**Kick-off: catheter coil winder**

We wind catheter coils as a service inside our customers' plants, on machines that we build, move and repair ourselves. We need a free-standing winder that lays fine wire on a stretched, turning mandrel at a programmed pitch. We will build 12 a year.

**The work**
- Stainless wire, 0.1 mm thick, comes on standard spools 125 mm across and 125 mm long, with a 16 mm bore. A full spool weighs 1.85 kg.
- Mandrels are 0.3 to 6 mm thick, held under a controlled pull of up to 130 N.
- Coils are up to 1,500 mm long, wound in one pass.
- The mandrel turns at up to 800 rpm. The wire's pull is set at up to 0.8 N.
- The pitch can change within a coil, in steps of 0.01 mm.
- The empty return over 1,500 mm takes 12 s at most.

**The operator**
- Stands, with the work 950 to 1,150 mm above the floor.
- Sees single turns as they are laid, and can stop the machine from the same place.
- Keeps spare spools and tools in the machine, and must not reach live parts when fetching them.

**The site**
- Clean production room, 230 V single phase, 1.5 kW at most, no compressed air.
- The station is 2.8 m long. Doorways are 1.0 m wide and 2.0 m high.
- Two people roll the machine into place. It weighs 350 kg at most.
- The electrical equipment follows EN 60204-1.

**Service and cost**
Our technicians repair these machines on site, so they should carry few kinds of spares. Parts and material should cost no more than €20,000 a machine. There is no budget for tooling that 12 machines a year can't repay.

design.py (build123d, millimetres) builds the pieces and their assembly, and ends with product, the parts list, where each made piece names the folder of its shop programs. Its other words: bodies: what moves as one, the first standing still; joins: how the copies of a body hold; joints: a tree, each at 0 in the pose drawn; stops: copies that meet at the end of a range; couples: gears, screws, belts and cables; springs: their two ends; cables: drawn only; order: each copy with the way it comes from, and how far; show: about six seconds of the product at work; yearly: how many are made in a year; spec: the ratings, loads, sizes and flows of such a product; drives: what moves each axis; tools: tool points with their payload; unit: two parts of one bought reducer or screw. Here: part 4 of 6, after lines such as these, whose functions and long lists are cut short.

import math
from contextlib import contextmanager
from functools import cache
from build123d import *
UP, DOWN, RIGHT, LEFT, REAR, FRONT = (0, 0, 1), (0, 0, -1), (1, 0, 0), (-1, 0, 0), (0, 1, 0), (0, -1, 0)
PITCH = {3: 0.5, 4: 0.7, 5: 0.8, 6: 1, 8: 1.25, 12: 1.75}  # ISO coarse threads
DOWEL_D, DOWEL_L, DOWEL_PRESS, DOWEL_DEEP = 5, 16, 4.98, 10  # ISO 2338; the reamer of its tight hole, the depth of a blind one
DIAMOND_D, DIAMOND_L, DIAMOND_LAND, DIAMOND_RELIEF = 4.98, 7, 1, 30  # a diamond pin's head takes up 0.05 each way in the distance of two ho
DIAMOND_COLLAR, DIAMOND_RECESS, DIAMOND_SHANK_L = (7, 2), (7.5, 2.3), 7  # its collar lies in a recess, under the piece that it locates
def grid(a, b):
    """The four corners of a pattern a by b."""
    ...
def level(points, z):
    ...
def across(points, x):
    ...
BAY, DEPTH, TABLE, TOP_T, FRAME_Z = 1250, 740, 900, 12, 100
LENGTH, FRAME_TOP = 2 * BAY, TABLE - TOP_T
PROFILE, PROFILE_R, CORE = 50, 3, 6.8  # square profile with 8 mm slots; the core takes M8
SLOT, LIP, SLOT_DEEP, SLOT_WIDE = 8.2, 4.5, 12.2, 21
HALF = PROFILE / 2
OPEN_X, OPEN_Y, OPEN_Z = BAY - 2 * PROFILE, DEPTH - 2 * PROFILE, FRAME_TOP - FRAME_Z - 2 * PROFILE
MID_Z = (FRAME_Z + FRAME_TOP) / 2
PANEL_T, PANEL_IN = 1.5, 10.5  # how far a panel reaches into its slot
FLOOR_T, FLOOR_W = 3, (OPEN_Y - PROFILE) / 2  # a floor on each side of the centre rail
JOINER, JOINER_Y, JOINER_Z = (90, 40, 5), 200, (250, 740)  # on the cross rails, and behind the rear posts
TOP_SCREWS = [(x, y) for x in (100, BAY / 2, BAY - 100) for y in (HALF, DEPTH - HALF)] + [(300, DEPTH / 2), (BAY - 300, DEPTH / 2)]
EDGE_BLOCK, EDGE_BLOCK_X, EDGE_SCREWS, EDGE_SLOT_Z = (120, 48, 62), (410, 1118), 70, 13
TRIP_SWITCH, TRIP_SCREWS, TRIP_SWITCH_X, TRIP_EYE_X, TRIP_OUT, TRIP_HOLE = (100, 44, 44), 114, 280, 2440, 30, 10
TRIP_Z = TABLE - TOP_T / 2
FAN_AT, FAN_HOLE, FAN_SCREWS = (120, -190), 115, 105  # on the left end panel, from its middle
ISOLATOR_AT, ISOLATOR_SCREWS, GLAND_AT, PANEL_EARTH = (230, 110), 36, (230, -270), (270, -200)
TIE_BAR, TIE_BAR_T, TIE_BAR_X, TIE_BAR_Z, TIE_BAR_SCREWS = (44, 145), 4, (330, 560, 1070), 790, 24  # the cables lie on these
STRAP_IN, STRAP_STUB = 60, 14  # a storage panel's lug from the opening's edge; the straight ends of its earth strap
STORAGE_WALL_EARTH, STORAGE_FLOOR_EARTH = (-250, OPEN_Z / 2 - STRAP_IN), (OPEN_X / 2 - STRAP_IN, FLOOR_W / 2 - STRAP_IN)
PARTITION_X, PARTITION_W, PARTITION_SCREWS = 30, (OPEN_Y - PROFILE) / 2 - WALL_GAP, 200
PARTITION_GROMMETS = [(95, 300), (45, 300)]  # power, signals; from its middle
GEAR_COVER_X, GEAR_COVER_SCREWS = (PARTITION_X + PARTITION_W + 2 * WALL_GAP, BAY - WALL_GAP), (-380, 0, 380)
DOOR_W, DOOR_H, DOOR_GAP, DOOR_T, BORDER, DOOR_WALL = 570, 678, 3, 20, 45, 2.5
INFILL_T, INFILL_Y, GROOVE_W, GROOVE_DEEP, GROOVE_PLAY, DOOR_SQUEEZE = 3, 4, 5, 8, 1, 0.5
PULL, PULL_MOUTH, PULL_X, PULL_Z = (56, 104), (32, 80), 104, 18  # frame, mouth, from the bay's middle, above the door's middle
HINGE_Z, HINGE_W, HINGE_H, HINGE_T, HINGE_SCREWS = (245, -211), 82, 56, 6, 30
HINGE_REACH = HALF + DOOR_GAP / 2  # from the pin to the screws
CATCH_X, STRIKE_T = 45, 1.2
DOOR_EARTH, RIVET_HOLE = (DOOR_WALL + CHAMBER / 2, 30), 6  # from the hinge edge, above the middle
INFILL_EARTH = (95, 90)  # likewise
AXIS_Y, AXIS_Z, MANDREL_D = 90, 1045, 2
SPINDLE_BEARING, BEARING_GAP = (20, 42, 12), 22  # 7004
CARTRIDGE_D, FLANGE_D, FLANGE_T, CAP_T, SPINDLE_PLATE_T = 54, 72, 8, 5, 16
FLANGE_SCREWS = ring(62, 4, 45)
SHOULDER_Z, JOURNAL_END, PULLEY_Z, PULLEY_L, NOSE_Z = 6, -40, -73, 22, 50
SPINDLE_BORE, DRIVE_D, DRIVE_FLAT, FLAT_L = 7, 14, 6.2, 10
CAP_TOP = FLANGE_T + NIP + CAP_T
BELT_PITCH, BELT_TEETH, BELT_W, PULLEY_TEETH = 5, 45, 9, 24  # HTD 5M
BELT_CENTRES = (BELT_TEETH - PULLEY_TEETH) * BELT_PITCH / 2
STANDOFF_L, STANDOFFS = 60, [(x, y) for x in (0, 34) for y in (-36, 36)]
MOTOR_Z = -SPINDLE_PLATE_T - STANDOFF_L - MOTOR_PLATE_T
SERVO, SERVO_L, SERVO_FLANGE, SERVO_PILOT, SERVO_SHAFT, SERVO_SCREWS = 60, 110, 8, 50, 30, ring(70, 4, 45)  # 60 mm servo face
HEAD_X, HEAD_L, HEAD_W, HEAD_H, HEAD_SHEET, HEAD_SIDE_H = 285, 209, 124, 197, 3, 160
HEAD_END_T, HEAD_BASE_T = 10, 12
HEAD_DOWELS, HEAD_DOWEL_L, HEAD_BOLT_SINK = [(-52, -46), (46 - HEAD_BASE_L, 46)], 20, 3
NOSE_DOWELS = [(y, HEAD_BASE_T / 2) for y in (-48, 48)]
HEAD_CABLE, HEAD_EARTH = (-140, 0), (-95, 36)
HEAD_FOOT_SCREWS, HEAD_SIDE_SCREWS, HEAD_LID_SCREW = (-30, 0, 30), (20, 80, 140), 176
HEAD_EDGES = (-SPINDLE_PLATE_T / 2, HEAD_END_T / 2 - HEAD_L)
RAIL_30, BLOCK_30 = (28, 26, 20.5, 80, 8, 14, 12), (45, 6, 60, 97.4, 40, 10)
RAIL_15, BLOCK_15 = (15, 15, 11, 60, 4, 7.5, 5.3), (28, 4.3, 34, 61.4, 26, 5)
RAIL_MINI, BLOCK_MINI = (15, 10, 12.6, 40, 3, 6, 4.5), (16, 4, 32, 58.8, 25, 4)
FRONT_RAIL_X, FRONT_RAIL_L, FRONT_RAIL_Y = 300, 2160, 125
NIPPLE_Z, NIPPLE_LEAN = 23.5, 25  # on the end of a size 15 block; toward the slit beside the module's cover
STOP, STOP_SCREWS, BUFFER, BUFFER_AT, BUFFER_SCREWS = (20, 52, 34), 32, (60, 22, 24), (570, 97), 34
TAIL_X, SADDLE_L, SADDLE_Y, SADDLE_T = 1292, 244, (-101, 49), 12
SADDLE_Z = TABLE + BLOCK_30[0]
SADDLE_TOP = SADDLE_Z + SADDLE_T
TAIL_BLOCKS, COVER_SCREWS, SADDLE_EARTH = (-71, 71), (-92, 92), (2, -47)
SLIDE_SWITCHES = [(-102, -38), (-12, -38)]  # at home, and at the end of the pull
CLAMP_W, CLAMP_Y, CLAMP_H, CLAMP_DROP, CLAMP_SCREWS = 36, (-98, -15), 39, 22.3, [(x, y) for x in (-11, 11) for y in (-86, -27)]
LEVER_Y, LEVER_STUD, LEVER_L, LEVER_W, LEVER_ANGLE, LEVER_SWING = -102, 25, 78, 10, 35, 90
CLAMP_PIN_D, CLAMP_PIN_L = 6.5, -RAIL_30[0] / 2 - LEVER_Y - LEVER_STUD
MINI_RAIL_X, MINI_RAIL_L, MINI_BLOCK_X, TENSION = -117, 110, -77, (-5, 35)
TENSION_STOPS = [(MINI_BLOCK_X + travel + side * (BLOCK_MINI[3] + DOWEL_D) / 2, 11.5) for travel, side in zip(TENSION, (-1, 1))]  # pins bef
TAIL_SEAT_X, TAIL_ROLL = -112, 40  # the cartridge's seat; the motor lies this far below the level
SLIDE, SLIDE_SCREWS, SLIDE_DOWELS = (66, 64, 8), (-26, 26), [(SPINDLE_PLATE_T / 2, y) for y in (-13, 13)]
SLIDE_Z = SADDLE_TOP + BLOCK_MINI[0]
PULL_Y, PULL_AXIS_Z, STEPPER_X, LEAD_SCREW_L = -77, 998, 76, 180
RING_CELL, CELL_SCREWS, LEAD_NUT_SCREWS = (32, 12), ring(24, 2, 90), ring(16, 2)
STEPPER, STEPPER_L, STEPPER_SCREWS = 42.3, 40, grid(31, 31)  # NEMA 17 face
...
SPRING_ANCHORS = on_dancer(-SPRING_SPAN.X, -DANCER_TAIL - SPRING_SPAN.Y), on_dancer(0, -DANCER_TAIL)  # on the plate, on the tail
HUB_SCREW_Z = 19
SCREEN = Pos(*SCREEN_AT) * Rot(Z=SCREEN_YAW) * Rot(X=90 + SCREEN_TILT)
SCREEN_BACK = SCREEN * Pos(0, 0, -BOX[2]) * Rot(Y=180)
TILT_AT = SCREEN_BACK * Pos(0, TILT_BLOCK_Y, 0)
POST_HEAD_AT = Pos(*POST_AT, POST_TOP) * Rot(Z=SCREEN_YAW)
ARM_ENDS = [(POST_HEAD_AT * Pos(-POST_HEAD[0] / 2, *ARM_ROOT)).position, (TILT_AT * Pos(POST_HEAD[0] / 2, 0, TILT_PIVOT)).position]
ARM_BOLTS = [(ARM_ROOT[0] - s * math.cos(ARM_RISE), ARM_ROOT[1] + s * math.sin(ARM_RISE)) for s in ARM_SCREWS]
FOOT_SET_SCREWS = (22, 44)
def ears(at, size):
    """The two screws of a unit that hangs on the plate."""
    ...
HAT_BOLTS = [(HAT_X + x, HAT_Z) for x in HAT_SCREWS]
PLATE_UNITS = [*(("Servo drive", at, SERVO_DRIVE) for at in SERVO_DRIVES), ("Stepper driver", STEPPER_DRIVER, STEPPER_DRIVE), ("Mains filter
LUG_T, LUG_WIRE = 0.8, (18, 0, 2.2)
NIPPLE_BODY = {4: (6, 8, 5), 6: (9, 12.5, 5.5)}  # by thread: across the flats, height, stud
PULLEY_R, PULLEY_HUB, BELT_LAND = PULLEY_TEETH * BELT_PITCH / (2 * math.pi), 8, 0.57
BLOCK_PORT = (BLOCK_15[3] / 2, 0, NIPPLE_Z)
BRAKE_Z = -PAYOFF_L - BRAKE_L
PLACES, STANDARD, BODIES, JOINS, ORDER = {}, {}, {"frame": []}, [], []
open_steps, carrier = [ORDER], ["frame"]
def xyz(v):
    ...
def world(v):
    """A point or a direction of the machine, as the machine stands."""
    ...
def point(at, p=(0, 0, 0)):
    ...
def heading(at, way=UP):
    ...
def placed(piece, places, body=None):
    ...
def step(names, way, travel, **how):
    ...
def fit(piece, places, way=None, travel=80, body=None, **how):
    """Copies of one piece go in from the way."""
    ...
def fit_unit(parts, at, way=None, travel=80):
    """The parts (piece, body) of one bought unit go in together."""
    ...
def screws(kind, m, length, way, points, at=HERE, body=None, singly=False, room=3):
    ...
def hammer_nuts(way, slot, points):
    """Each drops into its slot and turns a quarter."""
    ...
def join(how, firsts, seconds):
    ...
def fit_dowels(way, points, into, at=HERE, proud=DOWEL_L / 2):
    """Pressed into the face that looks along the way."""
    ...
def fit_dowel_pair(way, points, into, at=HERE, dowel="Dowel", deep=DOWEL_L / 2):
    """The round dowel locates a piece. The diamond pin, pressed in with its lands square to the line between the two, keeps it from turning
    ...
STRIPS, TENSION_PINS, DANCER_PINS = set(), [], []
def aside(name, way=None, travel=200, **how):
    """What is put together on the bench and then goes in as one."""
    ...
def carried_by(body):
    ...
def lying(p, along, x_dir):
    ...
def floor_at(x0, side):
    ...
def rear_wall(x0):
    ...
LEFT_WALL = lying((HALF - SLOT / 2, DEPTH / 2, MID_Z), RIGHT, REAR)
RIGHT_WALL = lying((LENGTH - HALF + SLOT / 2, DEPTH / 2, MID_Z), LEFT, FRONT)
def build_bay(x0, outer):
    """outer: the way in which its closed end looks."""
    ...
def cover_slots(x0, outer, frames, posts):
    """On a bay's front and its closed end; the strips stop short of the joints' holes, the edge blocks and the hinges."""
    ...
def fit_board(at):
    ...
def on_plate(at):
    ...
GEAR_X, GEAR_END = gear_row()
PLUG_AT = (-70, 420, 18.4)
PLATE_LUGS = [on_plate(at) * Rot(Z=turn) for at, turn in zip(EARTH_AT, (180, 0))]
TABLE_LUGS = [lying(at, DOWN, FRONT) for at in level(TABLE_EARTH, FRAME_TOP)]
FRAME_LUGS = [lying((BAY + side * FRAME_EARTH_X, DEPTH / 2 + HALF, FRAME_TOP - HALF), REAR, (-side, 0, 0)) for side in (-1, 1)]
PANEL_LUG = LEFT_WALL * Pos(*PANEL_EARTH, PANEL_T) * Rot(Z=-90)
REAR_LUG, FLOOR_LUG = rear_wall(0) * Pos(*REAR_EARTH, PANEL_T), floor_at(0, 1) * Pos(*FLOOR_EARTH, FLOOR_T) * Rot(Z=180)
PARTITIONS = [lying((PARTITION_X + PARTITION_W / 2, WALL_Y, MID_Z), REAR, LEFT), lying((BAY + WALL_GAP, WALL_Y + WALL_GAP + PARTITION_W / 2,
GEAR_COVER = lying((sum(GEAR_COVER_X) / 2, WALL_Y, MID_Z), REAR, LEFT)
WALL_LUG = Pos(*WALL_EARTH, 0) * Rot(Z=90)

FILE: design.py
def strap_lugs(at, hole, t, turn):
    """The two ends of a storage panel's earth strap: on the panel, and on the rail beside it."""
    lug = at * Pos(*hole, t) * Rot(Z=turn)
    return lug, lug * Pos(STRAP_IN + HALF, 0, HALF + SLOT / 2 - t) * Rot(Z=180)


STORAGE_STRAPS = [(t, strap_lugs(at, hole, t, turn)) for at, hole, t, turn in (
    (rear_wall(BAY), STORAGE_WALL_EARTH, PANEL_T, 90), (RIGHT_WALL, STORAGE_WALL_EARTH, PANEL_T, 90),
    (floor_at(0, -1), STORAGE_FLOOR_EARTH, FLOOR_T, 0), (floor_at(BAY, -1), STORAGE_FLOOR_EARTH, FLOOR_T, 90),
    (floor_at(BAY, 1) * Rot(Z=180), STORAGE_FLOOR_EARTH, FLOOR_T, 90))]


def fit_earth_lug(at, length=8, room=100):
    fit("Earth lug", at, heading(at), room)
    screws("Button", 4, length, UP, [(0, 0, LUG_T)], at, room=room)


def fit_earth_stud(at, t=PANEL_T):
    """Through a sheet."""
    screws("Button", 4, 10, DOWN, [(0, 0, -t)], at)
    fit("Earth lug", at, heading(at), 100)
    fit("Lock nut M4", at * Pos(0, 0, LUG_T), heading(at), 100)


def fit_frame_lug(at, slot=RIGHT, **way_in):
    """It points along its slot, unless the slot runs another way from it."""
    hammer_nuts(heading(at), heading(at, slot), [point(at)])
    fit("Frame earth lug", at, **(way_in or {"way": heading(at), "travel": 100}))
    screws("Button", 6, 10, UP, [(0, 0, LUG_T)], at, room=100)

def fit_electrics():
    for x in TIE_BAR_X:
        at = Pos(x, DEPTH / 2 + HALF, FRAME_TOP - HALF)
        hammer_nuts(REAR, RIGHT, [point(at, (dx, 0, 0)) for dx in span(TIE_BAR_SCREWS)])
        fit("Tie bar", at, path=[world(move) for move in ((0, 20, 0), (0, 0, 200))])
        screws("Button", 6, 12, REAR, [(dx, TIE_BAR_T, 0) for dx in span(TIE_BAR_SCREWS)], at, singly=True)
    for lug in FRAME_LUGS:
        fit_frame_lug(lug)
    hammer_nuts(FRONT, RIGHT, [(x, DEPTH - PROFILE, z) for x, z in PLATE_SCREWS[:3]])
    hammer_nuts(FRONT, UP, [(x, DEPTH - PROFILE, z) for x, z in PLATE_SCREWS[3:]])
    with aside("electrical plate", path=[world(move) for move in ((0, -20, 0), (-100, 0, -100), (0, -DEPTH, 0))]):
        fit("Electrical plate", on_plate((PLATE_X[0], PLATE_Z[0])))
        for piece, at, size in PLATE_UNITS:
            fit(piece, on_plate(at), FRONT)
            screws("Cap", 4, 8, FRONT, [(x, PLATE_Y - 3, z) for x, z in ears(at, size)])
        fit("Top hat rail", on_plate((HAT_X, HAT_Z)), FRONT)
        screws("Button", 4, 6, FRONT, [(x, PLATE_Y - 1, z) for x, z in HAT_BOLTS])
        for name, x in GEAR_X.items():
            fit(name, on_plate((x, HAT_Z)), RIGHT, HAT_L)  # each also clips on and off from the front
        for x, way in ((HAT_FIRST - 4.5, LEFT), (GEAR_END + 4.5, RIGHT)):
            fit("Rail end clamp", on_plate((x, HAT_Z)), way, 220)
            screws("Set", 4, 10, UP, [(0, 15, 17.5)], on_plate((x, HAT_Z)))
        fit_board(on_plate(PLATE_BOARD))
        screws("Button", 3, 8, UP, level(BOARD_SCREWS, BOARD_LIFT + BOARD_T), on_plate(PLATE_BOARD))
        for lug in PLATE_LUGS:
            fit_earth_lug(lug)
    screws("Button", 6, 16, FRONT, [(x, PLATE_Y, z) for x, z in PLATE_SCREWS], singly=True)
    fan, isolator, gland = [LEFT_WALL * Pos(*p, 0) for p in (FAN_AT, ISOLATOR_AT, GLAND_AT)]
    fit("Fan filter", fan * Rot(Y=180), LEFT)
    fit("Fan", fan * Pos(0, 0, PANEL_T), RIGHT)
    fit("Fan guard", fan * Pos(0, 0, PANEL_T + 25), RIGHT)
    screws("Button", 4, 45, DOWN, level(grid(FAN_SCREWS, FAN_SCREWS), -8), fan)
    fit("Lock nut M4", [fan * Pos(x, y, PANEL_T + 28) for x, y in grid(FAN_SCREWS, FAN_SCREWS)], RIGHT, 12)
    for lug, t in ((PANEL_LUG, PANEL_T), (REAR_LUG, PANEL_T), (FLOOR_LUG, FLOOR_T)):
        fit_earth_stud(lug, t)
    fit("Isolator body", isolator * Pos(0, 0, PANEL_T) * Rot(Y=180), RIGHT)
    fit("Isolator handle", isolator * Rot(Y=180), LEFT)
    screws("Button", 4, 12, DOWN, level(grid(ISOLATOR_SCREWS, ISOLATOR_SCREWS), -4), isolator)
    fit("Mains gland", gland * Rot(Y=180), LEFT, 20)
    fit("Gland nut", gland * Pos(0, 0, PANEL_T), RIGHT, 20)
    fit("Mains plug", lying(PLUG_AT, FRONT, RIGHT), UP)


def fit_inner_wall(piece, at, bolts, grommets, *moves):
    """It comes in by the front of the cabinet."""
    rails = [(heading(at, way), [point(at, (x, -way[1] * OPEN_Z / 2, WALL_SCREW_Z)) for x in bolts]) for way in (REAR, FRONT)]
    for way, points in rails:
        hammer_nuts(way, heading(at, RIGHT), points)
    with aside(f"{piece.lower()} {len(PLACES.get(piece, []))}", path=[world(move) for move in (*moves, (0, -DEPTH, 0))]):
        wall = fit(piece, at)
        fit_earth_stud(at * WALL_LUG)
        for place in grommets:
            join("snap", fit("Partition grommet", at * Pos(*place, 0), heading(at), 15), wall)
    for way, points in rails:
        screws("Button", 6, 10, way, [Vector(p) + Vector(way) * PANEL_T for p in points], singly=True)


def build_cabinet():
    with aside("left bay"):
        left = build_bay(0, LEFT)
    with aside("right bay", RIGHT):
        right = build_bay(BAY, RIGHT)
    cover_slots(0, LEFT, *left)
    cover_slots(BAY, RIGHT, *right)
    for way, z in ((UP, FRAME_Z + PROFILE), (DOWN, FRAME_TOP - PROFILE)):
        bolts = [(BAY + x, JOINER_Y) for x in span(PROFILE)]
        hammer_nuts(way, REAR, level(bolts, z))
        fit("Joining plate", lying((BAY, JOINER_Y, z), way, RIGHT), path=[world(move) for move in (Vector(way) * 30, (-200, 0, 0), (0, -DEPTH, 0))])
        screws("Cap", 6, 16, way, level(bolts, z + way[2] * JOINER[2]), singly=True)
    for z in JOINER_Z:
        hammer_nuts(REAR, UP, [(BAY + x, DEPTH, z) for x in span(PROFILE)])
        fit("Joining plate", lying((BAY, DEPTH, z), REAR, RIGHT), REAR, 30)
        screws("Cap", 6, 16, REAR, [(BAY + x, DEPTH + JOINER[2], z) for x in span(PROFILE)])
    fit_electrics()
    for t, (panel_lug, rail_lug) in STORAGE_STRAPS:  # while the top is open
        fit_earth_stud(panel_lug, t)
        moves = Vector(heading(rail_lug)) * 30, Vector(heading(rail_lug, RIGHT)) * 200, (0, -DEPTH, 0)
        fit_frame_lug(rail_lug, REAR, path=[world(move) for move in moves])
    tops = []
    for piece, x0, moves in (("Left tabletop", 0, []), ("Right tabletop", BAY, [(20, 0, 0)])):
        bolts = [(x0 + x, y) for x, y in TOP_SCREWS]
        hammer_nuts(UP, RIGHT, level(bolts, FRAME_TOP))
        tops += fit(piece, Pos(x0, 0, TABLE), path=[world(move) for move in (*moves, (0, 0, 80))])
        screws("Countersunk", 6, 20, UP, level(bolts, TABLE))
        fit_dowels(UP, [(x, y, TABLE) for x, y in DATUM_PINS if x0 < x < x0 + BAY], tops[-1:], proud=DOWEL_L - TOP_T)
        if not x0:
            fit_dowel_pair(RIGHT, across(SEAM_DOWELS, BAY), tops, Pos(0, 0, TABLE))
    for lug in TABLE_LUGS:
        fit_earth_lug(lug)
    for x, y in TABLE_CABLES.values():
        join("snap", fit("Table grommet", Pos(x, y, TABLE), UP, 25), [tops[x > BAY]])
    join("press", fit("Post bush", facing(DOWN, [(*POST_AT, FRAME_TOP)]), DOWN, 100), tops[:1])
    for x in EDGE_BLOCK_X:
        hammer_nuts(FRONT, RIGHT, [(x + dx, 0, FRAME_TOP - HALF) for dx in span(EDGE_SCREWS)])
        fit("Edge block", Pos(x, 0, FRAME_TOP - HALF), FRONT)
        screws("Cap", 6, 50, FRONT, [(x + dx, 8 - EDGE_BLOCK[1], FRAME_TOP - HALF) for dx in span(EDGE_SCREWS)])
    fit_inner_wall("Partition", PARTITIONS[0], span(PARTITION_SCREWS), PARTITION_GROMMETS, (0, -60, 0), (100, 0, 0))
    fit_inner_wall("Partition", PARTITIONS[1], span(PARTITION_SCREWS), PARTITION_GROMMETS, (200, 0, 0))
    fit_inner_wall("Gear cover", GEAR_COVER, GEAR_COVER_SCREWS, [], (0, -60, 0), (-100, 0, 0))
    switch, eye = [lying((x, 0, TRIP_Z), FRONT, RIGHT) for x in (TRIP_SWITCH_X, TRIP_EYE_X)]
    fit("Pull switch", switch, FRONT)
    screws("Cap", 5, 16, UP, [(x, 0, 6) for x in span(TRIP_SCREWS)], switch)
    fit("Pull eye", eye, FRONT, 20)


DOORS = {f"door {k + 1}": (BAY * (k // 2 + 0.5), hand) for k, hand in enumerate((1, -1, 1, -1))}  # the bay's middle; 1 if hinged at the left


def hinge_x(middle, hand):
    return middle - hand * (OPEN_X - DOOR_GAP) / 2


def door_lugs(middle, hand):
    """The two ends of a door's earth strap: on the post, and on the hinge stile."""
    x, z = middle - hand * OPEN_X / 2, MID_Z + DOOR_EARTH[1]
    return lying((x, HALF, z), (hand, 0, 0), DOWN), lying((x + hand * (DOOR_GAP + DOOR_EARTH[0]), DOOR_T + 1, z), REAR, DOWN)


def infill_lugs(middle, hand):
    """The two ends of an infill's earth strap: on the hinge stile, and on the infill."""
    x, z = middle - hand * (OPEN_X / 2 - DOOR_GAP), MID_Z + INFILL_EARTH[1]
    return (lying((x + hand * DOOR_EARTH[0], DOOR_T + 1, z), REAR, (hand, 0, 0)),
            lying((x + hand * INFILL_EARTH[0], INFILL_Y + INFILL_T, z), REAR, (-hand, 0, 0)))


def hang_door(name, middle, hand):
    x, pin = middle - hand * DOOR_X, hinge_x(middle, hand)
    door = Pos(x, 0, MID_Z)
    (left, right), (low, high) = span(DOOR_W), span(DOOR_H)
    catch = (middle - hand * CATCH_X, HALF, FRAME_TOP - PROFILE)
    hammer_nuts(DOWN, RIGHT, [catch])
    fit("Door catch", Pos(*catch), DOWN, 30)
    screws("Countersunk", 6, 12, DOWN, [(0, 0, -4)], Pos(*catch))
    heights = [MID_Z + z + dz for z in HINGE_Z for dz in span(HINGE_SCREWS)]
    hammer_nuts(FRONT, UP, [(pin - hand * HINGE_REACH, 0, z) for z in heights])
    post_lug, door_lug = door_lugs(middle, hand)
    fit_frame_lug(post_lug)
    with aside(name, FRONT), carried_by(name):
        rails = fit("Door rail", door * Pos(0, 0, low) * Rot(Y=-90))
        cleats = fit("Corner cleat", door * Pos(left, 0, low), LEFT) + fit("Corner cleat", door * Pos(right, 0, low) * Rot(Y=-90), RIGHT)
        stiles = fit("Left hinge stile" if hand > 0 else "Meeting stile", door * Pos(left, 0, 0), UP)
        stiles += fit("Meeting stile" if hand > 0 else "Right hinge stile", door * Pos(right, 0, 0) * Rot(Y=180), UP)
        infill = fit("Door infill", door * lying((0, INFILL_Y + INFILL_T / 2, 0), (0, -hand, 0), (hand, 0, 0)), UP, DOOR_H)
        with aside(name + " top", UP):
            rails += fit("Door rail", door * Pos(0, 0, high) * Rot(Y=90))
            cleats += fit("Corner cleat", door * Pos(left, 0, high) * Rot(Y=90), LEFT) + fit("Corner cleat", door * Pos(right, 0, high) * Rot(Y=180), RIGHT)
        join("crimp", cleats, [rails[0], rails[0], rails[1], rails[1]])  # the crimps' dents are not drawn
        join("crimp", cleats, stiles * 2)
        fit("Door gasket", door * lying((0, INFILL_Y, 0), REAR, RIGHT), in_place="threaded")  # four lengths of strip, rolled into the groove
        stile_lug, infill_lug = infill_lugs(middle, hand)
        join("crimp", fit("Rivet nut", [lug * Pos(0, 0, -1) for lug in (door_lug, stile_lug)], REAR, 15), [stiles[hand < 0]])  # their necks fold behind the wall
        for lug in (door_lug, stile_lug):
            fit_earth_lug(lug, 12, 10)
        fit_earth_stud(infill_lug, INFILL_T)
        join("snap", fit("Flush pull", lying((middle - hand * PULL_X, INFILL_Y, MID_Z + PULL_Z), FRONT, (hand, 0, 0)), FRONT, 30), infill)
        join("glue", fit("Strike plate", Pos(catch[0], DOOR_T, MID_Z + high - 10), REAR, 20), rails[1:])
        for z in HINGE_Z:
            fit_unit([("Hinge frame leaf", "frame"), ("Hinge door leaf", name)], Pos(pin, -HINGE_T, MID_Z + z) * Rot(Y=90 - 90 * hand), FRONT, 30)
        fit("Sleeve nut", facing(REAR, [(pin + hand * HINGE_REACH, DOOR_T, z) for z in heights]), REAR, 25)
        screws("Countersunk", 6, 20, FRONT, [(pin + hand * HINGE_REACH, -HINGE_T, z) for z in heights])
    screws("Countersunk", 6, 16, FRONT, [(pin - hand * HINGE_REACH, -HINGE_T, z) for z in heights])


def fit_bearing(kind, at, way, shaft, housing=None, travel=80):
    return fit_unit([(f"{kind} bearing inner", shaft), (f"{kind} bearing outer", housing)], at, way, travel)


def fit_pulley(piece, at, body, way):
    fit(piece, at, way, 40, body)
    screws("Set", 4, 6, RIGHT, [(DRIVE_FLAT + 6, 0, PULLEY_HUB / 2)], at, body)


def build_spindle_unit(end, at):
    """Spindle, bearings, motor and belt of the head or the tail, onto its plate."""
    spindle, rotor, nose, back = f"{end} spindle", f"{end} rotor", heading(at), heading(at, DOWN)
    shaft, motor = at * Rot(Z=180 + 180 / PULLEY_TEETH), at * Pos(BELT_CENTRES, 0, MOTOR_Z)
    width = SPINDLE_BEARING[2]
    fit("Cartridge", at, nose, 60)
    with aside(spindle, nose, 100):
        fit("Spindle", shaft, body=spindle)
        fit_bearing("Spindle", at * Pos(0, 0, SHOULDER_Z - width), back, spindle, travel=90)
        fit("Inner spacer", at * Pos(0, 0, JOURNAL_END + width), back, 80, spindle)
        fit("Outer spacer", at * Pos(0, 0, JOURNAL_END + width), back, 80)
        fit_bearing("Spindle", at * Pos(0, 0, JOURNAL_END), back, spindle, travel=60)
        fit("Spindle lock nut", at * Pos(0, 0, JOURNAL_END - 10), back, 45, spindle)
    fit("Bearing cap", at, nose, 55)
    screws("Cap", 4, 25, UP, level(FLANGE_SCREWS, CAP_TOP), at)
    fit("Collet", at * Pos(0, 0, NOSE_Z), nose, 25, spindle)
    fit("Collet nut", at * Pos(0, 0, NOSE_Z), nose, 25, spindle)
    fit_pulley("Pulley", shaft * Pos(0, 0, PULLEY_Z), spindle, back)
    fit("Timing belt", at * Pos(0, 0, PULLEY_Z + (PULLEY_HUB + PULLEY_L) / 2), in_place="wound")  # hung on the pulley; it is tightened at the slots once the motor is in
    for place in facing(DOWN, level(STANDOFFS, -SPINDLE_PLATE_T)):
        fit("Motor standoff", at * place, back, 15)
    fit("Motor plate", at * Pos(0, 0, MOTOR_Z), back, 30)
    screws("Cap", 5, 16, DOWN, level(STANDOFFS, MOTOR_Z), at)
    with aside(f"{end} motor", back, 60):
        fit_unit([("Servo case", None), ("Servo shaft", rotor)], motor)
        fit_pulley("Motor pulley", at * Pos(BELT_CENTRES, 0, PULLEY_Z), rotor, nose)
    screws("Cap", 5, 16, DOWN, level(SERVO_SCREWS, -SERVO_FLANGE), motor)


HEAD = Pos(HEAD_X, AXIS_Y, TABLE)
HEAD_LUG = HEAD * Pos(HEAD_EARTH[0] - SPINDLE_PLATE_T, HEAD_EARTH[1], HEAD_BASE_T) * Rot(Z=180)
HEAD_UNIT = unit_plane((HEAD_X, AXIS_Y, AXIS_Z), RIGHT, 90).location
TAIL_UNIT = unit_plane((TAIL_X + TAIL_SEAT_X, AXIS_Y, AXIS_Z), LEFT, TAIL_ROLL).location


def build_head():
    foot = [(y, HEAD_BASE_T / 2 + 0.5) for y in HEAD_FOOT_SCREWS]
    fit_dowel_pair(UP, level(TABLE_DOWELS, TABLE), ["Left tabletop-1"], dowel="Head dowel", deep=HEAD_DOWEL_L / 2)
    base = fit("Head base", HEAD * Pos(-SPINDLE_PLATE_T, 0, 0), UP)
    screws("Cap", 8, 20, UP, level(TABLE_HEAD_BOLTS, TABLE + HEAD_BASE_T - HEAD_BOLT_SINK))
    fit_earth_lug(HEAD_LUG)
    fit_dowel_pair(RIGHT, across(NOSE_DOWELS, -SPINDLE_PLATE_T), base, HEAD)
    fit("Head nose plate", HEAD, path=[world(move) for move in ((20, 0, 0), (0, 0, 80))])
    screws("Cap", 5, 20, RIGHT, across(foot, -6), HEAD)
    build_spindle_unit("head", HEAD_UNIT)
    fit("Head end plate", HEAD, LEFT)
    screws("Countersunk", 5, 20, LEFT, across(foot, -HEAD_L), HEAD)
    fit("Head lid", HEAD * Pos(0, 0, HEAD_H + HEAD_SHEET), UP)
    for way in (FRONT, REAR):
        side = HEAD * lying((0, way[1] * (HEAD_W + HEAD_SHEET) / 2, 0), FRONT, RIGHT)
        fit("Head side", side, path=[world(move) for move in (Vector(way) * 10, (0, 0, HEAD_H))])  # it lifts out behind the pull wire's switch
        screws("Button", 4, 10, way, [(x, way[1] * (HEAD_W / 2 + HEAD_SHEET), z) for x in HEAD_EDGES for z in (*HEAD_SIDE_SCREWS, HEAD_LID_SCREW)], HEAD)


TAIL = Pos(TAIL_X, FRONT_RAIL_Y, 0)
LEVER = TAIL * lying((0, LEVER_Y, SADDLE_Z - CLAMP_DROP), FRONT, RIGHT)
RING_CELL_AT = TAIL * lying((TAIL_SEAT_X + SPINDLE_PLATE_T, PULL_Y, PULL_AXIS_Z), RIGHT, REAR)
STEPPER_AT = TAIL * lying((STEPPER_X, PULL_Y, PULL_AXIS_Z), LEFT, FRONT)
SADDLE_LUG, *SLIDE_SWITCHES_AT = [TAIL * Pos(*at, SADDLE_TOP) for at in (SADDLE_EARTH, *SLIDE_SWITCHES)]
ENTRY = Pos(*CHAIN_BRACKET_AT) * lying((0, CHAIN_BRACKET_T, ENTRY_Z), REAR, RIGHT)
STRIKER = Pos(CHAIN_BRACKET_AT[0], CHAIN_BRACKET_AT[1] + CHAIN_BRACKET_T, SADDLE_Z)


def build_tailstock():
    fit("Front rail", Pos(FRONT_RAIL_X, FRONT_RAIL_Y, TABLE), UP)
    screws("Cap", 8, 25, UP, level(FRONT_RAIL_BOLTS, TABLE + RAIL_30[1] - RAIL_30[6]))
    with aside("tailstock", RIGHT, LENGTH - TAIL_X + SADDLE_L), carried_by("saddle"):
        saddle = fit("Saddle", TAIL * Pos(0, 0, SADDLE_Z))
        fit("Front rail block", [TAIL * Pos(x, 0, TABLE) for x in TAIL_BLOCKS], DOWN)
        screws("Countersunk", 8, 20, UP, level(TAIL_BLOCK_SCREWS, SADDLE_TOP), TAIL)
        fit("Clamp block", TAIL * Pos(0, 0, SADDLE_Z), DOWN)
        screws("Countersunk", 5, 20, UP, level(CLAMP_SCREWS, SADDLE_TOP), TAIL)
        fit("Clamp pin", LEVER * Pos(0, 0, -LEVER_STUD - CLAMP_PIN_L), FRONT, 110)
        fit("Clamp lever", LEVER * Rot(Z=LEVER_ANGLE), FRONT, 50, "clamp lever")
        fit("Tension rail", TAIL * Pos(MINI_RAIL_X, 0, SADDLE_TOP), UP)
        screws("Cap", 3, 12, UP, level(MINI_RAIL_SCREWS, SADDLE_TOP + RAIL_MINI[1] - RAIL_MINI[6]), TAIL)
        for at in SLIDE_SWITCHES_AT:
            fit("Home switch", at, UP)
            screws("Cap", 3, 12, UP, [(0, 0, 7)], at)
        fit_earth_lug(SADDLE_LUG)
        fit("Tension rail block", TAIL * Pos(MINI_BLOCK_X, 0, SADDLE_TOP), LEFT, 100, "tension slide")
        TENSION_PINS.extend(fit_dowels(UP, level(TENSION_STOPS, SADDLE_TOP), saddle, TAIL))
        with carried_by("tension slide"):
            slide = TAIL * Pos(TAIL_SEAT_X, 0, SLIDE_Z)
            with aside("tension slide", UP):
                plate = fit("Tail spindle plate", slide * Pos(0, 0, SLIDE[2]))
                fit_dowel_pair(DOWN, level(SLIDE_DOWELS, SLIDE[2]), plate, slide)
                fit("Tension slide", slide, DOWN)
                screws("Countersunk", 5, 20, DOWN, [(SPINDLE_PLATE_T / 2, y, 0) for y in SLIDE_SCREWS], slide)
                fit("Ring load cell", RING_CELL_AT, RIGHT)
                screws("Countersunk", 3, 20, DOWN, level(CELL_SCREWS, -SPINDLE_PLATE_T), RING_CELL_AT)
                fit("Stepper nut", RING_CELL_AT * Pos(0, 0, RING_CELL[1]), RIGHT)
                screws("Cap", 3, 8, UP, level(LEAD_NUT_SCREWS, RING_CELL[1] + 3.5), RING_CELL_AT)
            screws("Cap", 3, 8, UP, level(MINI_BLOCK_SCREWS, SLIDE[2] - 3.5), slide)
        with aside("tension actuator", RIGHT, 250):
            fit("Stepper bracket", TAIL * Pos(STEPPER_X, PULL_Y, SADDLE_TOP))
            fit_unit([("Stepper case", None), ("Stepper screw", "tension screw")], STEPPER_AT, RIGHT, LEAD_SCREW_L + 20)
            screws("Cap", 3, 8, UP, level(STEPPER_SCREWS, STEPPER_BRACKET_T), STEPPER_AT)
        screws("Cap", 5, 12, UP, level(STEPPER_BOLTS, SADDLE_TOP + STEPPER_BRACKET_T), TAIL)
        with carried_by("tension slide"):
            build_spindle_unit("tail", TAIL_UNIT)
        guard = lying((TAIL_X - SADDLE_L / 2, AXIS_Y, AXIS_Z), LEFT, FRONT)
        fit("Nose guard", guard, LEFT, 60)
        screws("Cap", 4, 20, UP, level(GUARD_BOLTS, GUARD_T - GUARD_SINK), guard)
        z = SADDLE_Z + SADDLE_T / 2
        bracket = fit("Chain bracket", Pos(*CHAIN_BRACKET_AT), REAR)
        fit("Striker", STRIKER, REAR)
        screws("Cap", 5, 20, REAR, [(x, y + 2 * CHAIN_BRACKET_T, z) for x, y in BRACKET_BOLTS], TAIL)
        fit("Module bumper", STRIKER * facing(LEFT, [(STRIKER_X, *STRIKER_BUFFER)])[0], LEFT, 15)
        join("snap", fit("Cable entry", ENTRY, REAR, 20), bracket)
        with aside("tail cover", UP, COVER_H + 20):
            cover = fit("Tail cover", Pos(*COVER_AT))
            join("glue", fit("Slot window", lying((TAIL_X + COVER[0] / 2 - COVER_T, COVER_AT[1], COVER_SLOT_Z), RIGHT, REAR), DOWN, COVER_H), cover)
        for way in (FRONT, REAR):
            screws("Button", 4, 10, way, [(TAIL_X + x, COVER_AT[1] + way[1] * COVER[1] / 2, z) for x in COVER_SCREWS])
    fit("Rail stop", Pos(STOP_X, FRONT_RAIL_Y, TABLE), UP)
    screws("Cap", 6, 35, UP, level(STOP_BOLTS, TABLE + STOP[2] - 9))
    fit("Rail buffer", Pos(*BUFFER_AT, TABLE), UP)
    screws("Cap", 6, 25, UP, level(BUFFER_BOLTS, TABLE + BUFFER[2] - 9))
    fit_chain("Tail chain", TAIL_CHAIN, TAIL_CHAIN_X, "saddle", 8)


def fit_chain(piece, chain, ends, moving, length):
    _, height, radius, _, y = chain
    step(placed(f"{piece} anchor", [Pos(ends[0], y, TABLE)], "frame") + placed(piece, [Pos(ends[1], y, TABLE + CHAIN_FLOOR + height / 2 + radius)], moving), UP, 160)
    screws("Button", 4, 10, UP, level(chain_ears(chain, ends[0]), TABLE + CHAIN_FLOOR), body="frame")
    screws("Button", 4, length, UP, level(chain_ears(chain, ends[2]), TABLE + 2 * radius + CHAIN_FLOOR), body=moving)


MODULE, SLIDER = Pos(MODULE_X, MODULE_Y, TABLE), Pos(SLIDER_X, MODULE_Y, TABLE)
BALL_SCREW = lying((SCREW_X, MODULE_Y, TABLE + SCREW_Z), RIGHT, REAR)
HOUSING_X = MODULE_X - END_BLOCK_T - HOUSING_L
TRAVERSE_MOTOR = lying((HOUSING_X, MODULE_Y, TABLE + SCREW_Z), RIGHT, FRONT)
HOUSING_LUG = lying((HOUSING_X + HOUSING_EARTH, MODULE_Y - HOUSING / 2, TABLE + SCREW_Z), FRONT, LEFT)


def build_module():
    shaft, width = "ball screw", SCREW_BEARING[2]
    with aside("module", UP, 300):
        fit("Module base", MODULE)
        fit("Module rail", [MODULE * Pos(MODULE_RAIL_X, y, PAD_Z) for y in (-MODULE_RAIL_Y, MODULE_RAIL_Y)], UP)
        screws("Cap", 4, 16, UP, level(MODULE_RAIL_SCREWS, PAD_Z + RAIL_15[1] - RAIL_15[6]), MODULE)
        with aside("slider", LEFT, 250), carried_by("carriage"):
            fit("Slider", SLIDER)
            blocks = [SLIDER * Pos(x, y, PAD_Z) * Rot(Z=180 * (x < 0)) for x, y in SLIDER_BLOCKS]
            fit("Module rail block", blocks, DOWN)
            screws("Cap", 4, 25, UP, level(BLOCK_SCREWS, GUTTER_Z), SLIDER)
            # The left blocks are greased through the bearing block; the right ones and the nut through the slits beside the cover
            for at, (x, y) in zip(blocks, SLIDER_BLOCKS):
                nipple = at * lying(BLOCK_PORT, RIGHT, UP) * Rot(Z=-math.copysign(NIPPLE_LEAN, y))
                fit("Straight nipple" if x < 0 else "Angled nipple", nipple, heading(nipple), 15)
            fit("Nut block", SLIDER * Pos(SLIDER_L / 2, 0, 0), DOWN)
            screws("Countersunk", 4, 20, UP, level(SLIDER_NUT_SCREWS, HUMP_Z), SLIDER)
            fit("Cover skid", SLIDER * Pos(0, 0, HUMP_Z), UP, 30)
            screws("Button", 4, 12, UP, [(x, 0, HUMP_Z + SKID[2] - SKID_SINK) for x in span(SKID_SCREWS)], SLIDER)
        flange = lying((SLIDER_X + SLIDER_L / 2, MODULE_Y, TABLE + SCREW_Z), RIGHT, REAR)
        step(placed("Ball screw", [BALL_SCREW], shaft) + placed("Ball nut", [flange], "carriage"), RIGHT, MODULE_L + 100)
        screws("Cap", 5, 20, UP, level(NUT_SCREWS, 10), flange, "carriage")
        fit("Nut nipple", flange * Pos(*NUT_PORT, 10) * Rot(Z=90 + NUT_NIPPLE_LEAN), RIGHT, 15, "carriage")
        fit_bearing("Floating", BALL_SCREW * Pos(0, 0, SCREW_L), RIGHT, shaft, travel=30)
        join("snap", fit("Circlip", BALL_SCREW * Pos(0, 0, SCREW_L + width), RIGHT, 15, shaft), ["Ball screw-1"])
        for piece, way, x, t in (("Bearing block", LEFT, 0, END_BLOCK_T), ("End cap", RIGHT, MODULE_L, END_CAP_T)):
            with aside(piece.lower(), way, 100):
                fit_dowel_pair(-Vector(way), across(END_DOWELS, x), fit(piece, MODULE * Pos(x, 0, 0)), MODULE)
                fit("Module bumper", [MODULE * p for p in facing(-Vector(way), [(x, 0, BUMPER_Z)])], -Vector(way), 15)
            screws("Cap", 4, t + 5, way, across(LOW_PORTS, x + way[0] * (t - 5)), MODULE)
        for k in (1, 2):
            fit_bearing("Thrust", BALL_SCREW * Pos(0, 0, -k * width), LEFT, shaft)
        cap = BALL_SCREW * Pos(0, 0, -2 * width - THRUST_CAP_FLOOR)
        fit("Thrust cap", cap, LEFT, 60)
        screws("Countersunk", 3, 16, DOWN, level(THRUST_CAP_SCREWS, 0), cap)
        fit("Screw spacer", BALL_SCREW * Pos(0, 0, -2 * width - 10), LEFT, 50, shaft)
        fit("Screw lock nut", BALL_SCREW * Pos(0, 0, -2 * width - 18), LEFT, 40, shaft)
        coupling = lying((HOUSING_X + COUPLING_X, MODULE_Y, TABLE + SCREW_Z), RIGHT, UP)
        fit("Coupling", coupling, LEFT, 30, shaft)
        fit("Motor housing", Pos(HOUSING_X, MODULE_Y, TABLE + SCREW_Z), LEFT, 100)
        step(placed("Servo case", [TRAVERSE_MOTOR]) + placed("Servo shaft", [TRAVERSE_MOTOR * Rot(Z=-90)], shaft), LEFT, 50)
        screws("Cap", 5, 100, DOWN, level(SERVO_SCREWS, -SERVO_FLANGE), TRAVERSE_MOTOR)
        screws("Set", 4, 6, RIGHT, [(r + 6, 0, x - COUPLING_X) for r, x in zip((DRIVE_FLAT, SCREW_FLAT), COUPLING_SCREWS)], coupling, shaft)
        fit_earth_lug(HOUSING_LUG)
        fit("Limit switch", [Pos(x, MODULE_Y + MODULE_W / 2, TABLE + SWITCH_Z) for x in SWITCH_X], REAR, 20)
        screws("Countersunk", 3, 12, REAR, [(x, y + 8, z) for x, y, z in SWITCH_SCREWS], MODULE)
    screws("Countersunk", 6, 20, UP, level(MODULE_BOLTS, MODULE_FLOOR), MODULE)
    fit("Module cover", MODULE, UP)
    for way, x, t in ((LEFT, 0, END_BLOCK_T), (RIGHT, MODULE_L, END_CAP_T)):
        screws("Cap", 4, t + 5, way, across(HIGH_PORTS, x + way[0] * (t - 5)), MODULE)


ROLLERS = {}
TENSIONER = lying((TENSIONER_X, *WHEEL_AT), RIGHT, REAR)
DANCER = lying((TENSIONER_X - WASHER_T - DANCER_T, *DANCER_AT), RIGHT, REAR) * Rot(Z=DANCER_LEAN)

SPRING_ENDS = [Vector(TENSIONER_X - SPRING_OFF, *at) for at in SPRING_ANCHORS]
SPRING = lying(SPRING_ENDS[0], SPRING_ENDS[1] - SPRING_ENDS[0], RIGHT) * Pos(0, 0, ANCHOR_D / 2)
EYELET_AT = lying((ROLLER_X, TENSIONER_Y[1], EYELET_Z), REAR, LEFT)
PAYOFF = lying((UPRIGHT_X, UPRIGHT_Y, SPOOL_Z), RIGHT, REAR)
GUIDE = Pos(WIRE_X, GUIDE_Y[0], WIRE_Z)
ROD_FOOT = GUIDE_Z[0] + ROD_IN - ROD_L
STAND_AT = Pos(*CAMERA_POST, 0)
MOUNT = STAND_AT * Pos(0, 0, MOUNT_Z) * Rot(Z=LENS_SWING - 90)
CAMERA = Pos(WIRE_X, AXIS_Y, CAMERA_Z)
CARRIAGE_BOARD = Pos(*BOARD_AT, CARRIAGE_TOP)


def fit_roller(name, parts, middle, way):
    ROLLERS[name] = carrier[-1], middle
    fit_unit([(parts[0], None), (parts[1], name)], facing(RIGHT, [middle])[0], way, 30)


def build_guide():
    rods, clamp = [(WIRE_X, y) for y in GUIDE_RODS], Pos(WIRE_X, ROD_CLAMP_Y[0], CARRIAGE_Z)
    foot, arm = ROD_FOOT, GUIDE * lying((0, 0, 0), FRONT, UP)
    fit("Rod clamp", clamp, DOWN)
    screws("Countersunk", 5, 20, UP, level(CLAMP_BOLTS, CARRIAGE_TOP))
    with aside("guide", UP, 100), carried_by("guide"):
        fit("Guide block", GUIDE)
        fit("Guide rod", [Pos(x, y, foot) for x, y in rods], DOWN, 30)
        screws("Countersunk", 4, 25, UP, level(rods, CHANNEL_Z))
        fit_roller("guide roller", ("Roller race", "Roller"), (WIRE_X, GUIDE_ROLLER_Y, GUIDE_ROLLER_Z), UP)
        screws("Cap", 4, 25, RIGHT, [(WIRE_X + GUIDE_W / 2, GUIDE_ROLLER_Y, GUIDE_ROLLER_Z)])
        fit("Nozzle arm", arm, FRONT, 30)
        screws("Set", 5, 10, UP, [(0, SHANK_L / 2, SHANK_D / 2 + 10)], GUIDE)
        nozzle = fit("Nozzle", arm * Pos(0, 0, NOZZLE_ARM_L), FRONT, 30)
        screws("Set", 4, 5, RIGHT, [(SHANK_D / 2 + 5, 0, NOZZLE_ARM_L - SHANK_L / 2)], arm)
        join("glue", fit("Carbide eye", arm * Pos(0, 0, NOZZLE_ARM_L + NOZZLE_L), FRONT, 10), nozzle)
        fit("Approach sensor", facing(LEFT, [(WIRE_X - GUIDE_W / 2, *GUIDE_SENSOR)]), LEFT, 45)  # looks along the table at the tailstock
    fit("Rod yoke", Pos(WIRE_X, sum(GUIDE_RODS) / 2, foot - YOKE[2]), DOWN, 20, "guide")
    screws("Countersunk", 4, 16, DOWN, level(rods, foot - YOKE[2]), body="guide")
    fit("Star knob", facing(RIGHT, [(WIRE_X + ROD_D / 2 + STAR_STUD, GUIDE_RODS[1], CARRIAGE_Z - ROD_CLAMP_T / 2)]), RIGHT, 25)


def build_steady():
    vee = lying((STEADY_X - VEE[2], 0, 0), RIGHT, REAR)
    with aside("steady", UP):
        fit("Steady arm", vee * Pos(0, 0, VEE[2]))
        fit("Mandrel guide", vee, LEFT, 20)
        screws("Cap", 3, 16, DOWN, level(VEE_SCREWS, 0), vee)
    screws("Countersunk", 4, 20, DOWN, level(STEADY_BOLTS, CARRIAGE_Z))


def build_dancer(plate):
    tip = DANCER * Pos(0, DANCER_L, DANCER_T)
    DANCER_PINS.extend(fit_dowels(LEFT, across(DANCER_STOPS, TENSIONER_X), plate))
    fit("Long spring anchor", facing(LEFT, [(TENSIONER_X, *SPRING_ANCHORS[0])]), LEFT, 15)
    fit("Washer", DANCER * Pos(0, 0, DANCER_T), LEFT, 15)
    with aside("dancer", LEFT, 30), carried_by("dancer"):
        arm = fit("Dancer arm", DANCER)
        join("press", fit_bearing("Dancer", DANCER, LEFT, "carriage", travel=15)[1:], arm)
        fit("Short spring anchor", DANCER * facing(DOWN, [(0, -DANCER_TAIL, 0)])[0], LEFT, 15)
        fit("Roller spacer", tip, RIGHT, 15)
        fit_roller("dancer roller", ("Roller race", "Roller"), point(tip, (0, 0, DANCER_SPACER + ROLLER_W / 2)), RIGHT)
        screws("Cap", 4, 25, UP, [(0, 0, DANCER_SPACER + ROLLER_W)], tip)
    screws("Cap", 4, 12, DOWN, [(0, 0, 0)], DANCER)
    fit("Dancer spring", SPRING, LEFT, 20)


def build_tensioner():
    face = TENSIONER_X + TENSIONER_T
    with aside("tensioner", UP):
        plate = fit("Tensioner plate", TENSIONER)
        for kind, (y, _, _) in LEGS.items():
            fit(f"{kind.title()} leg", Pos(TENSIONER_X - LEG_T / 2, y, CARRIAGE_TOP), LEFT)
        screws("Countersunk", 4, 20, RIGHT, across(LEG_PLATE_SCREWS, face))
        fit("Wire load cell", TENSIONER, LEFT)
        screws("Countersunk", 3, 12, UP, level(WIRE_CELL_SCREWS, TENSIONER_T), TENSIONER)
        fit_roller("measuring wheel", ("Wheel race", "Measuring wheel"), (face + 0.5 + ROLLER_W / 2, *WHEEL_AT), RIGHT)
        screws("Button", 4, 16, RIGHT, [(face + 0.5 + ROLLER_W, *WHEEL_AT)])
        for name, at in zip(("outlet roller", "inlet roller"), TENSIONER_ROLLERS):
            fit_roller(name, ("Roller race", "Roller"), (ROLLER_X, *at), RIGHT)
        screws("Button", 4, 16, RIGHT, across(TENSIONER_ROLLERS, face + ROLLER_W))
        fit("Wire knob", facing(REAR, [(face - TENSIONER_T / 2, TENSIONER_Y[1], KNOB_Z)]), REAR, 15)
        holder = fit("Eyelet holder", EYELET_AT, REAR, 15)
        screws("Button", 3, 8, REAR, [(face - TENSIONER_T / 2, TENSIONER_Y[1] + EYELET_HOLDER[2], z) for z in EYELET_SCREWS])
        join("glue", fit("Eyelet", EYELET_AT * Pos(0, 0, EYELET_HOLDER[2]), REAR, 15), holder)
        build_dancer(plate)
    screws("Countersunk", 5, 25, DOWN, level(LEG_BOLTS, CARRIAGE_Z))


def build_payoff():
    width = PAYOFF_BEARING[2]
    with aside("payoff", UP):
        fit("Upright", PAYOFF)
        fit("Upright foot", Pos(UPRIGHT_X + UPRIGHT_T, UPRIGHT_Y, CARRIAGE_TOP) * Rot(Z=180), RIGHT)
        screws("Countersunk", 6, 25, LEFT, [(UPRIGHT_X, UPRIGHT_Y + y, CARRIAGE_TOP + FOOT_SCREW_Z) for y in FOOT_SCREWS])
        fit("Payoff housing", PAYOFF, LEFT)
        screws("Countersunk", 4, 20, UP, level(PAYOFF_SCREWS, UPRIGHT_T), PAYOFF)
        fit_bearing("Payoff", PAYOFF * Pos(0, 0, -4 - width), LEFT, "payoff")
        fit("Payoff spacer", PAYOFF * Pos(0, 0, 4 - PAYOFF_L + width), LEFT)
        fit_bearing("Payoff", PAYOFF * Pos(0, 0, 4 - PAYOFF_L), LEFT, "payoff")
        fit_unit([("Brake case", None), ("Brake rotor", "payoff")], PAYOFF, LEFT)
        screws("Cap", 4, 45, DOWN, level(BRAKE_SCREWS, BRAKE_Z + 5), PAYOFF)
        with carried_by("payoff"):
            fit("Payoff shaft", PAYOFF * Pos(0, 0, PAYOFF_SHAFT[0]), RIGHT, 130)
            screws("Set", 5, 6, RIGHT, [(11, 0, PAYOFF_SHAFT[0] + 5)], PAYOFF)
            hub = fit("Drive hub", PAYOFF, RIGHT, 330)
            screws("Set", 5, 16, RIGHT, [(21, 0, HUB_SCREW_Z)], PAYOFF)
            join("press", fit("Drive pin", PAYOFF * Pos(-DRIVE_PIN_R, 0, SPOOL_SEAT - 10), RIGHT, 20), hub)
        fit("Cable peg", facing(REAR, [(UPRIGHT_X + UPRIGHT_T / 2, UPRIGHT_Y + UPRIGHT_W / 2, PEG_Z)]), REAR, 15)
    screws("Cap", 6, 25, DOWN, level(FOOT_BOLTS, CARRIAGE_Z))


def build_microscope():
    # Height, swing and focus are set by hand and clamped; they are drawn fixed
    r = CAMERA_POST_D / 2
    for z in (COLLAR_Z, MOUNT_Z + MOUNT_FOOT - COLLAR_H):  # the upper one carries the microscope when its knob is loose
        fit("Post collar", STAND_AT * Pos(0, 0, z), UP, CAMERA_POST_L)
        screws("Set", 6, 8, LEFT, [(-r - 8, 0, z + COLLAR_H / 2)], STAND_AT)
    with aside("microscope", UP, 200):
        fit("Focus mount", MOUNT)
        fit("Zoom lens", Pos(WIRE_X, AXIS_Y, LENS_Z), UP, 120)
        screws("Set", 4, 8, RIGHT, [(LENS_REACH + LENS_D / 2 + 8, 0, -13)], MOUNT)
        light = Pos(WIRE_X, AXIS_Y, LENS_Z - 8)
        fit("Ring light", light, DOWN, 40)
        screws("Set", 4, 10, FRONT, [(0, -LENS_D / 2 - 10, 23)], light)
        fit("Camera", CAMERA, UP, 20)
    fit("Star knob", [MOUNT * p for p in facing(LEFT, [(-r - STAR_STUD, 0, 40)])], heading(MOUNT, LEFT), 25)
    fit("Microscope monitor", STAND_AT * Pos(0, 0, MONITOR_Z), UP, 100)
    screws("Set", 6, 8, REAR, [(0, r + 8, MONITOR_Z + 11)], STAND_AT)


def build_carriage():
    with carried_by("carriage"):
        with aside("carriage", UP, 200):
            fit("Carriage plate", Pos(SLIDER_X, MODULE_Y, CARRIAGE_Z))
            fit("Switch flag", Pos(SLIDER_X, FLAG_Y, CARRIAGE_Z), DOWN)
            screws("Countersunk", 4, 20, UP, level(FLAG_BOLTS, CARRIAGE_TOP))
            fit("Cable peg", facing(REAR, [(*CARRIAGE_PEG, CARRIAGE_Z + CARRIAGE_T / 2)]), REAR, 15)
            fit("Carriage beam", Pos(CARRIAGE_LEFT + BEAM[0] / 2, BEAM_Y, CARRIAGE_Z - BEAM[2] / 2), DOWN)
            screws("Countersunk", 6, 25, UP, level(BEAM_BOLTS, CARRIAGE_TOP))
            build_guide()
            build_steady()
            build_tensioner()
            build_payoff()
            fit("Camera post", STAND_AT * Pos(0, 0, CARRIAGE_TOP), UP)
            screws("Cap", 8, 30, DOWN, [(*CAMERA_POST, CARRIAGE_Z)])
        screws("Countersunk", 6, 25, UP, level(CARRIAGE_BOLTS, CARRIAGE_TOP), singly=True)
        fit_board(CARRIAGE_BOARD)
        fit("Board standoff", [CARRIAGE_BOARD * Pos(x, y, BOARD_LIFT + BOARD_T) for x, y in BOARD_SCREWS], UP, 12)
        top = 2 * BOARD_LIFT + BOARD_T + BOARD_COVER_T
        fit("Board cover", CARRIAGE_BOARD * Pos(0, 0, top), UP, 50)
        screws("Button", 3, 8, UP, level(BOARD_SCREWS, top), CARRIAGE_BOARD)
        fit("Cable peg", [Pos(x, y, CARRIAGE_TOP) for x, y in TIE_PEGS], UP, 15)  # the board's cables are tied to these
        fit_chain("Carriage chain", CARRIAGE_CHAIN, CARRIAGE_CHAIN_X, "carriage", 10)
        build_microscope()
    with carried_by("payoff"):
        hub = PAYOFF * Pos(0, 0, SPOOL_SEAT + SPOOL_L)
        fit_unit([("Spool", None), ("Wire pack", None)], PAYOFF * Pos(0, 0, SPOOL_SEAT), RIGHT, 300)
        fit("Clamp hub", hub, RIGHT, 200)
        screws("Set", 5, 10, RIGHT, [(15, 0, HUB_SCREW_Z)], hub)


def build_operator_panel():
    # The screen's swing and tilt are set once with a key; they are drawn fixed
    post, front, back = Pos(*POST_AT, TABLE), heading(SCREEN), heading(SCREEN, DOWN)
    side = heading(POST_HEAD_AT, LEFT)
    fit("Post foot", post, UP)
    screws("Cap", 6, 20, UP, level(POST_SCREWS, POST_FOOT_T), post)
    fit("Screen post", post * Pos(0, 0, POST_FOOT_T), UP)
    screws("Set", 6, 8, REAR, [(0, POST_D / 2 + 8, z) for z in FOOT_SET_SCREWS], post)
    head = fit("Post head", POST_HEAD_AT, UP)
    join("press", fit("Post bush", POST_HEAD_AT * Pos(0, 0, POST_HEAD[2] - POST_HEAD_IN), UP, 20), head)
    screws("Set", 6, 6, RIGHT, [(POST_D / 2 + 6, 0, z) for z in HEAD_SET_SCREWS], POST_HEAD_AT)
    fit("Screen arm", lying(ARM_ENDS[0], side, ARM_ENDS[1] - ARM_ENDS[0]), side)
    bolt, lever = across(ARM_BOLTS, -POST_HEAD[0] / 2 - ARM_T)
    screws("Cap", 8, 25, LEFT, [bolt], POST_HEAD_AT)
    fit("Arm lever", POST_HEAD_AT * lying(lever, LEFT, DOWN), side, 30)
    with aside("screen", heading(POST_HEAD_AT, RIGHT), 100):
        touch = SCREEN * Pos(TOUCH_X, 0, 0)
        fit("Screen box", SCREEN)
        case, glass = fit_unit([("Touch panel", None), ("Touch glass", None)], touch, front)
        join("glue", [glass], [case])
        clamps = grid(180, TOUCH_CUT[1] - 20)
        fit("Panel clamp", [touch * Pos(x, y, -TOUCH_DEEP) * Rot(Z=0 if y > 0 else 180) for x, y in clamps], back)
        screws("Cap", 4, 10, DOWN, level(clamps, -TOUCH_DEEP - 3), touch)
        fit("Stop disc", SCREEN * Pos(BUTTON_X, BUTTON_Y[0], 0), front, 20)
        for piece, y, z in zip(("Stop button", "Selector", "Start button", "Pause button"), BUTTON_Y, (1, 0, 0, 0)):
            fit(piece, SCREEN * Pos(BUTTON_X, y, z), front, 30)
            fit(f"{piece.split()[0]} contacts", SCREEN * Pos(BUTTON_X, y, -BOX_T), back)
        with aside("screen back", back):
            sheet = fit("Screen back", SCREEN_BACK)
            join("snap", fit("Back grommet", SCREEN_BACK * Pos(*BACK_CABLE, 0), back, 20), sheet)
            fit("Tilt block", TILT_AT, back)
            screws("Button", 6, 16, DOWN, [(0, y, -BACK_T) for y in TILT_SCREWS], TILT_AT)
        for way in (LEFT, RIGHT):
            screws("Button", 4, 8, way, [(way[0] * BOX[0] / 2, y, BOX_SCREW_Z - BOX[2]) for y in BOX_SCREWS], SCREEN)
    screws("Cap", 8, 30, side, [ARM_ENDS[1] + Vector(side) * ARM_T])


# Every screw in a turning part, on the carriage and on the tailstock is set with medium thread locker
build_cabinet()
build_module()
build_head()
build_tailstock()
build_carriage()
build_operator_panel()
for door_name, door_place in DOORS.items():
    hang_door(door_name, *door_place)
fit("Mandrel", lying((HEAD_X + 20, AXIS_Y, AXIS_Z), RIGHT, UP), RIGHT, 1200, "head spindle")


# ======== Pieces

ALU, EXTRUDED, SHEET, STEEL = "aluminium 6061-T6", "aluminium 6063-T6", "aluminium 5052-H32", "mild steel S235"
SILVER, BLACK, GREY, LIGHT = "anodised aluminium", "black anodised", "#959eac paint", "#d9dcde paint"
MADE = {
    (EXTRUDED, SILVER): ["Long rail", "Cross rail", "Post", "Centre rail", "Door rail", "Meeting stile", "Left hinge stile", "Right hinge stile", "Module base", "Module cover"],
    (SHEET, GREY): ["Rear panel", "Earthed rear panel", "Floor panel", "Earthed floor panel", "Left end panel", "Right end panel", "Door infill"],
    (SHEET, LIGHT): ["Screen box", "Screen back"],
    (SHEET, "#73787b paint"): ["Head side"],
    (SHEET, "#42464b paint"): ["Tail cover"],
    (SHEET, BLACK): ["Head lid", "Board cover"],
    (ALU, BLACK): ["Left tabletop", "Right tabletop", "Head nose plate", "Head end plate", "Head base", "Cartridge", "Bearing cap", "Saddle", "Clamp block", "Nose guard", "Carriage plate",
                   "Guide block", "Rod clamp", "Rod yoke", "Nozzle arm", "Wide leg", "Upright", "Upright foot", "Payoff housing", "Clamp hub", "Screen arm", "Post head", "Tilt block", "Post foot",
                   "Carriage beam", "Steady arm"],
    (ALU, SILVER): ["Edge block", "Motor plate", "Tension slide", "Tail spindle plate", "Motor housing", "Slider", "Nut block", "Tensioner plate", "Slim leg", "Drive hub", "Payoff spacer",
                    "Thrust cap", "Eyelet holder", "Dancer arm"],
    (ALU, "#565e69 paint"): ["Bearing block", "End cap"],
    (STEEL, "zinc steel"): ["Caster plate", "Joining plate", "Rail stop", "Switch flag", "Stepper bracket", "Tie bar", "Striker"],
    (STEEL, "black paint"): ["Chain bracket", "Screen post"],
    (SHEET, "aluminium"): ["Electrical plate", "Partition", "Gear cover"],
    ("acetal (POM)", "white plastic"): ["Cover skid", "Mandrel guide"],
    ("spring steel", "bright steel"): ["Dancer spring"],
    ("acrylic", "#15161a plastic"): ["Slot window"],
    ("alloy steel 42CrMo4", "ground steel"): ["Spindle"],
    ("free-cutting steel 11SMnPb30", "blackened steel"): ["Inner spacer", "Outer spacer", "Screw spacer"],
    ("stainless steel 303", "stainless steel"): ["Nozzle", "Camera post", "Guide rod"],
    ("hardened shaft steel", "ground steel"): ["Payoff shaft"],
    ("brass C360", "brass"): ["Clamp pin"],
    ("FR4", "green"): ["Tension board"],
}


def thread(male, d, pitch, start, end):
    return {"male": male, "d": d, "pitch": pitch, "from": xyz(start), "to": xyz(end)}


def stud(d, z0, z1, pitch=None):
    return [thread(True, d, pitch or PITCH[d], (0, 0, z0), (0, 0, z1))]


def taps(way, points, d, depth, pitch=None):
    return [thread(False, d, pitch or PITCH[d], p, Vector(p) - Vector(way) * depth) for p in points]


def bought(name, material, finish, grams, threads=None, **more):
    return {"bought": name, "material": material, "finish": finish, "grams": grams, **({"threads": threads} if threads else {}), **more}


def bearing(kind, name, grams):
    return {f"{kind} bearing {ring_}": bought(name, "bearing steel", "ground steel", round(grams * share)) for ring_, share in (("inner", 0.3), ("outer", 0.7))}


def guide_unit(kind, name, rail, size, grams, finish="ground steel", ports=()):
    holes = taps(UP, level(grid(size[4], size[4]), size[0]), rail[4], size[5]) + taps(RIGHT, ports, 4, NIPPLE_BODY[4][2])
    return {f"{kind} rail": bought(name, "bearing steel", finish, grams[0]), f"{kind} rail block": bought(name, "bearing steel", "grey steel", grams[1], holes)}


SERVO_NAME = "AC servo motor 400 W 230 V, 60 mm flange, 1.27 N m, 3000 rpm, 17-bit encoder"
STEPPER_NAME = "lead screw stepper motor 17 x 40, Tr8 x 2, 180 long, 1.7 A"
SCREW_NAME = "ball screw and nut 20 x 20, thread 2149 long, 11.1 kN"
CASTER_NAME, HINGE_NAME = "levelling caster 56 mm with M12 stem, 250 kg", "die-cast hinge 82 x 56 for 50 mm profile"
BRAKE_NAME, TOUCH_NAME = "hollow-shaft hysteresis brake 24 V 6 W, 0.1 N m", "touch panel 10 inch, 24 V 12 W"
ROLLER_NAME, WHEEL_NAME = [f"ceramic wire guide roller {d} mm with ball bearing" for d in (ROLLER_D, WHEEL_D)]
SPOOL_NAME, ISOLATOR_NAME = "spool 125 of stainless coiling wire 0.1 mm", "main isolator switch 230 V 16 A, 2 poles"
BUTTONS = {"Stop button": ("emergency stop button 22 mm with 40 mm mushroom and 2 NC block, 24 V 6 A", "#cf2a25 plastic", 30),
           "Selector": ("selector switch 22 mm with spring return and NO block, 24 V 6 A", "black plastic", 20),
           "Start button": ("green push button 22 mm with NO block, 24 V 6 A", "#1d8a55 plastic", 16),
           "Pause button": ("red push button 22 mm with NC block, 24 V 6 A", "#b8303a plastic", 16)}
ORIGIN = [(0, 0, 0)]
BOUGHT = {
    "Lock nut M4": {"bought": "ISO10511 M4"},
    "Rivet nut": bought("blind rivet nut M4, flat head, sheet 0.5-3, steel", "mild steel", "zinc steel", 1.4, taps(DOWN, [(0, 0, -10)], 4, 4.5)),
    "Sleeve nut": bought("flat-head sleeve nut M6, shank 8.9 x 17.5", "mild steel", "zinc steel", 9, taps(DOWN, [(0, 0, DOOR_WALL - DOOR_T)], 6, 14)),
    "Earth lug": bought("earth lug M4 for 2.5 mm2, with a toothed ring", "copper", "tin", 1.8),
    "Frame earth lug": bought("earth lug M6 for 2.5 mm2, with a toothed ring", "copper", "tin", 2),
    "Post bush": bought("push-in cable bush 22 x 17", "rubber", "black rubber", 2),
    "Cable entry": bought("split snap-in cable gland 25 for six cables", "PA6", "black plastic", 7),
    "Head dowel": {"bought": f"ISO2338 {DOWEL_D}x{HEAD_DOWEL_L}"},
    "Dowel": {"bought": f"ISO2338 {DOWEL_D}x{DOWEL_L}"},
    "Diamond pin": bought(f"diamond locating pin with collar, press-fit shank {DOWEL_D} m6 x {DIAMOND_SHANK_L}, head {DIAMOND_D} x {DIAMOND_L}, hardened", "bearing steel", "ground steel", 2.3),
    "Washer": {"bought": "ISO7089 M4"},
    "Roller spacer": bought("round spacer 4.2 x 7 x 8", "aluminium", "aluminium", 0.5),
    "Long spring anchor": bought("grooved spring anchor 5 x 14 with M3 stud", "stainless steel 304", "stainless steel", 2.4, stud(3, 0, -6)),
    "Short spring anchor": bought("grooved spring anchor 5 x 8 with M3 stud", "stainless steel 304", "stainless steel", 1.4, stud(3, 0, -4)),
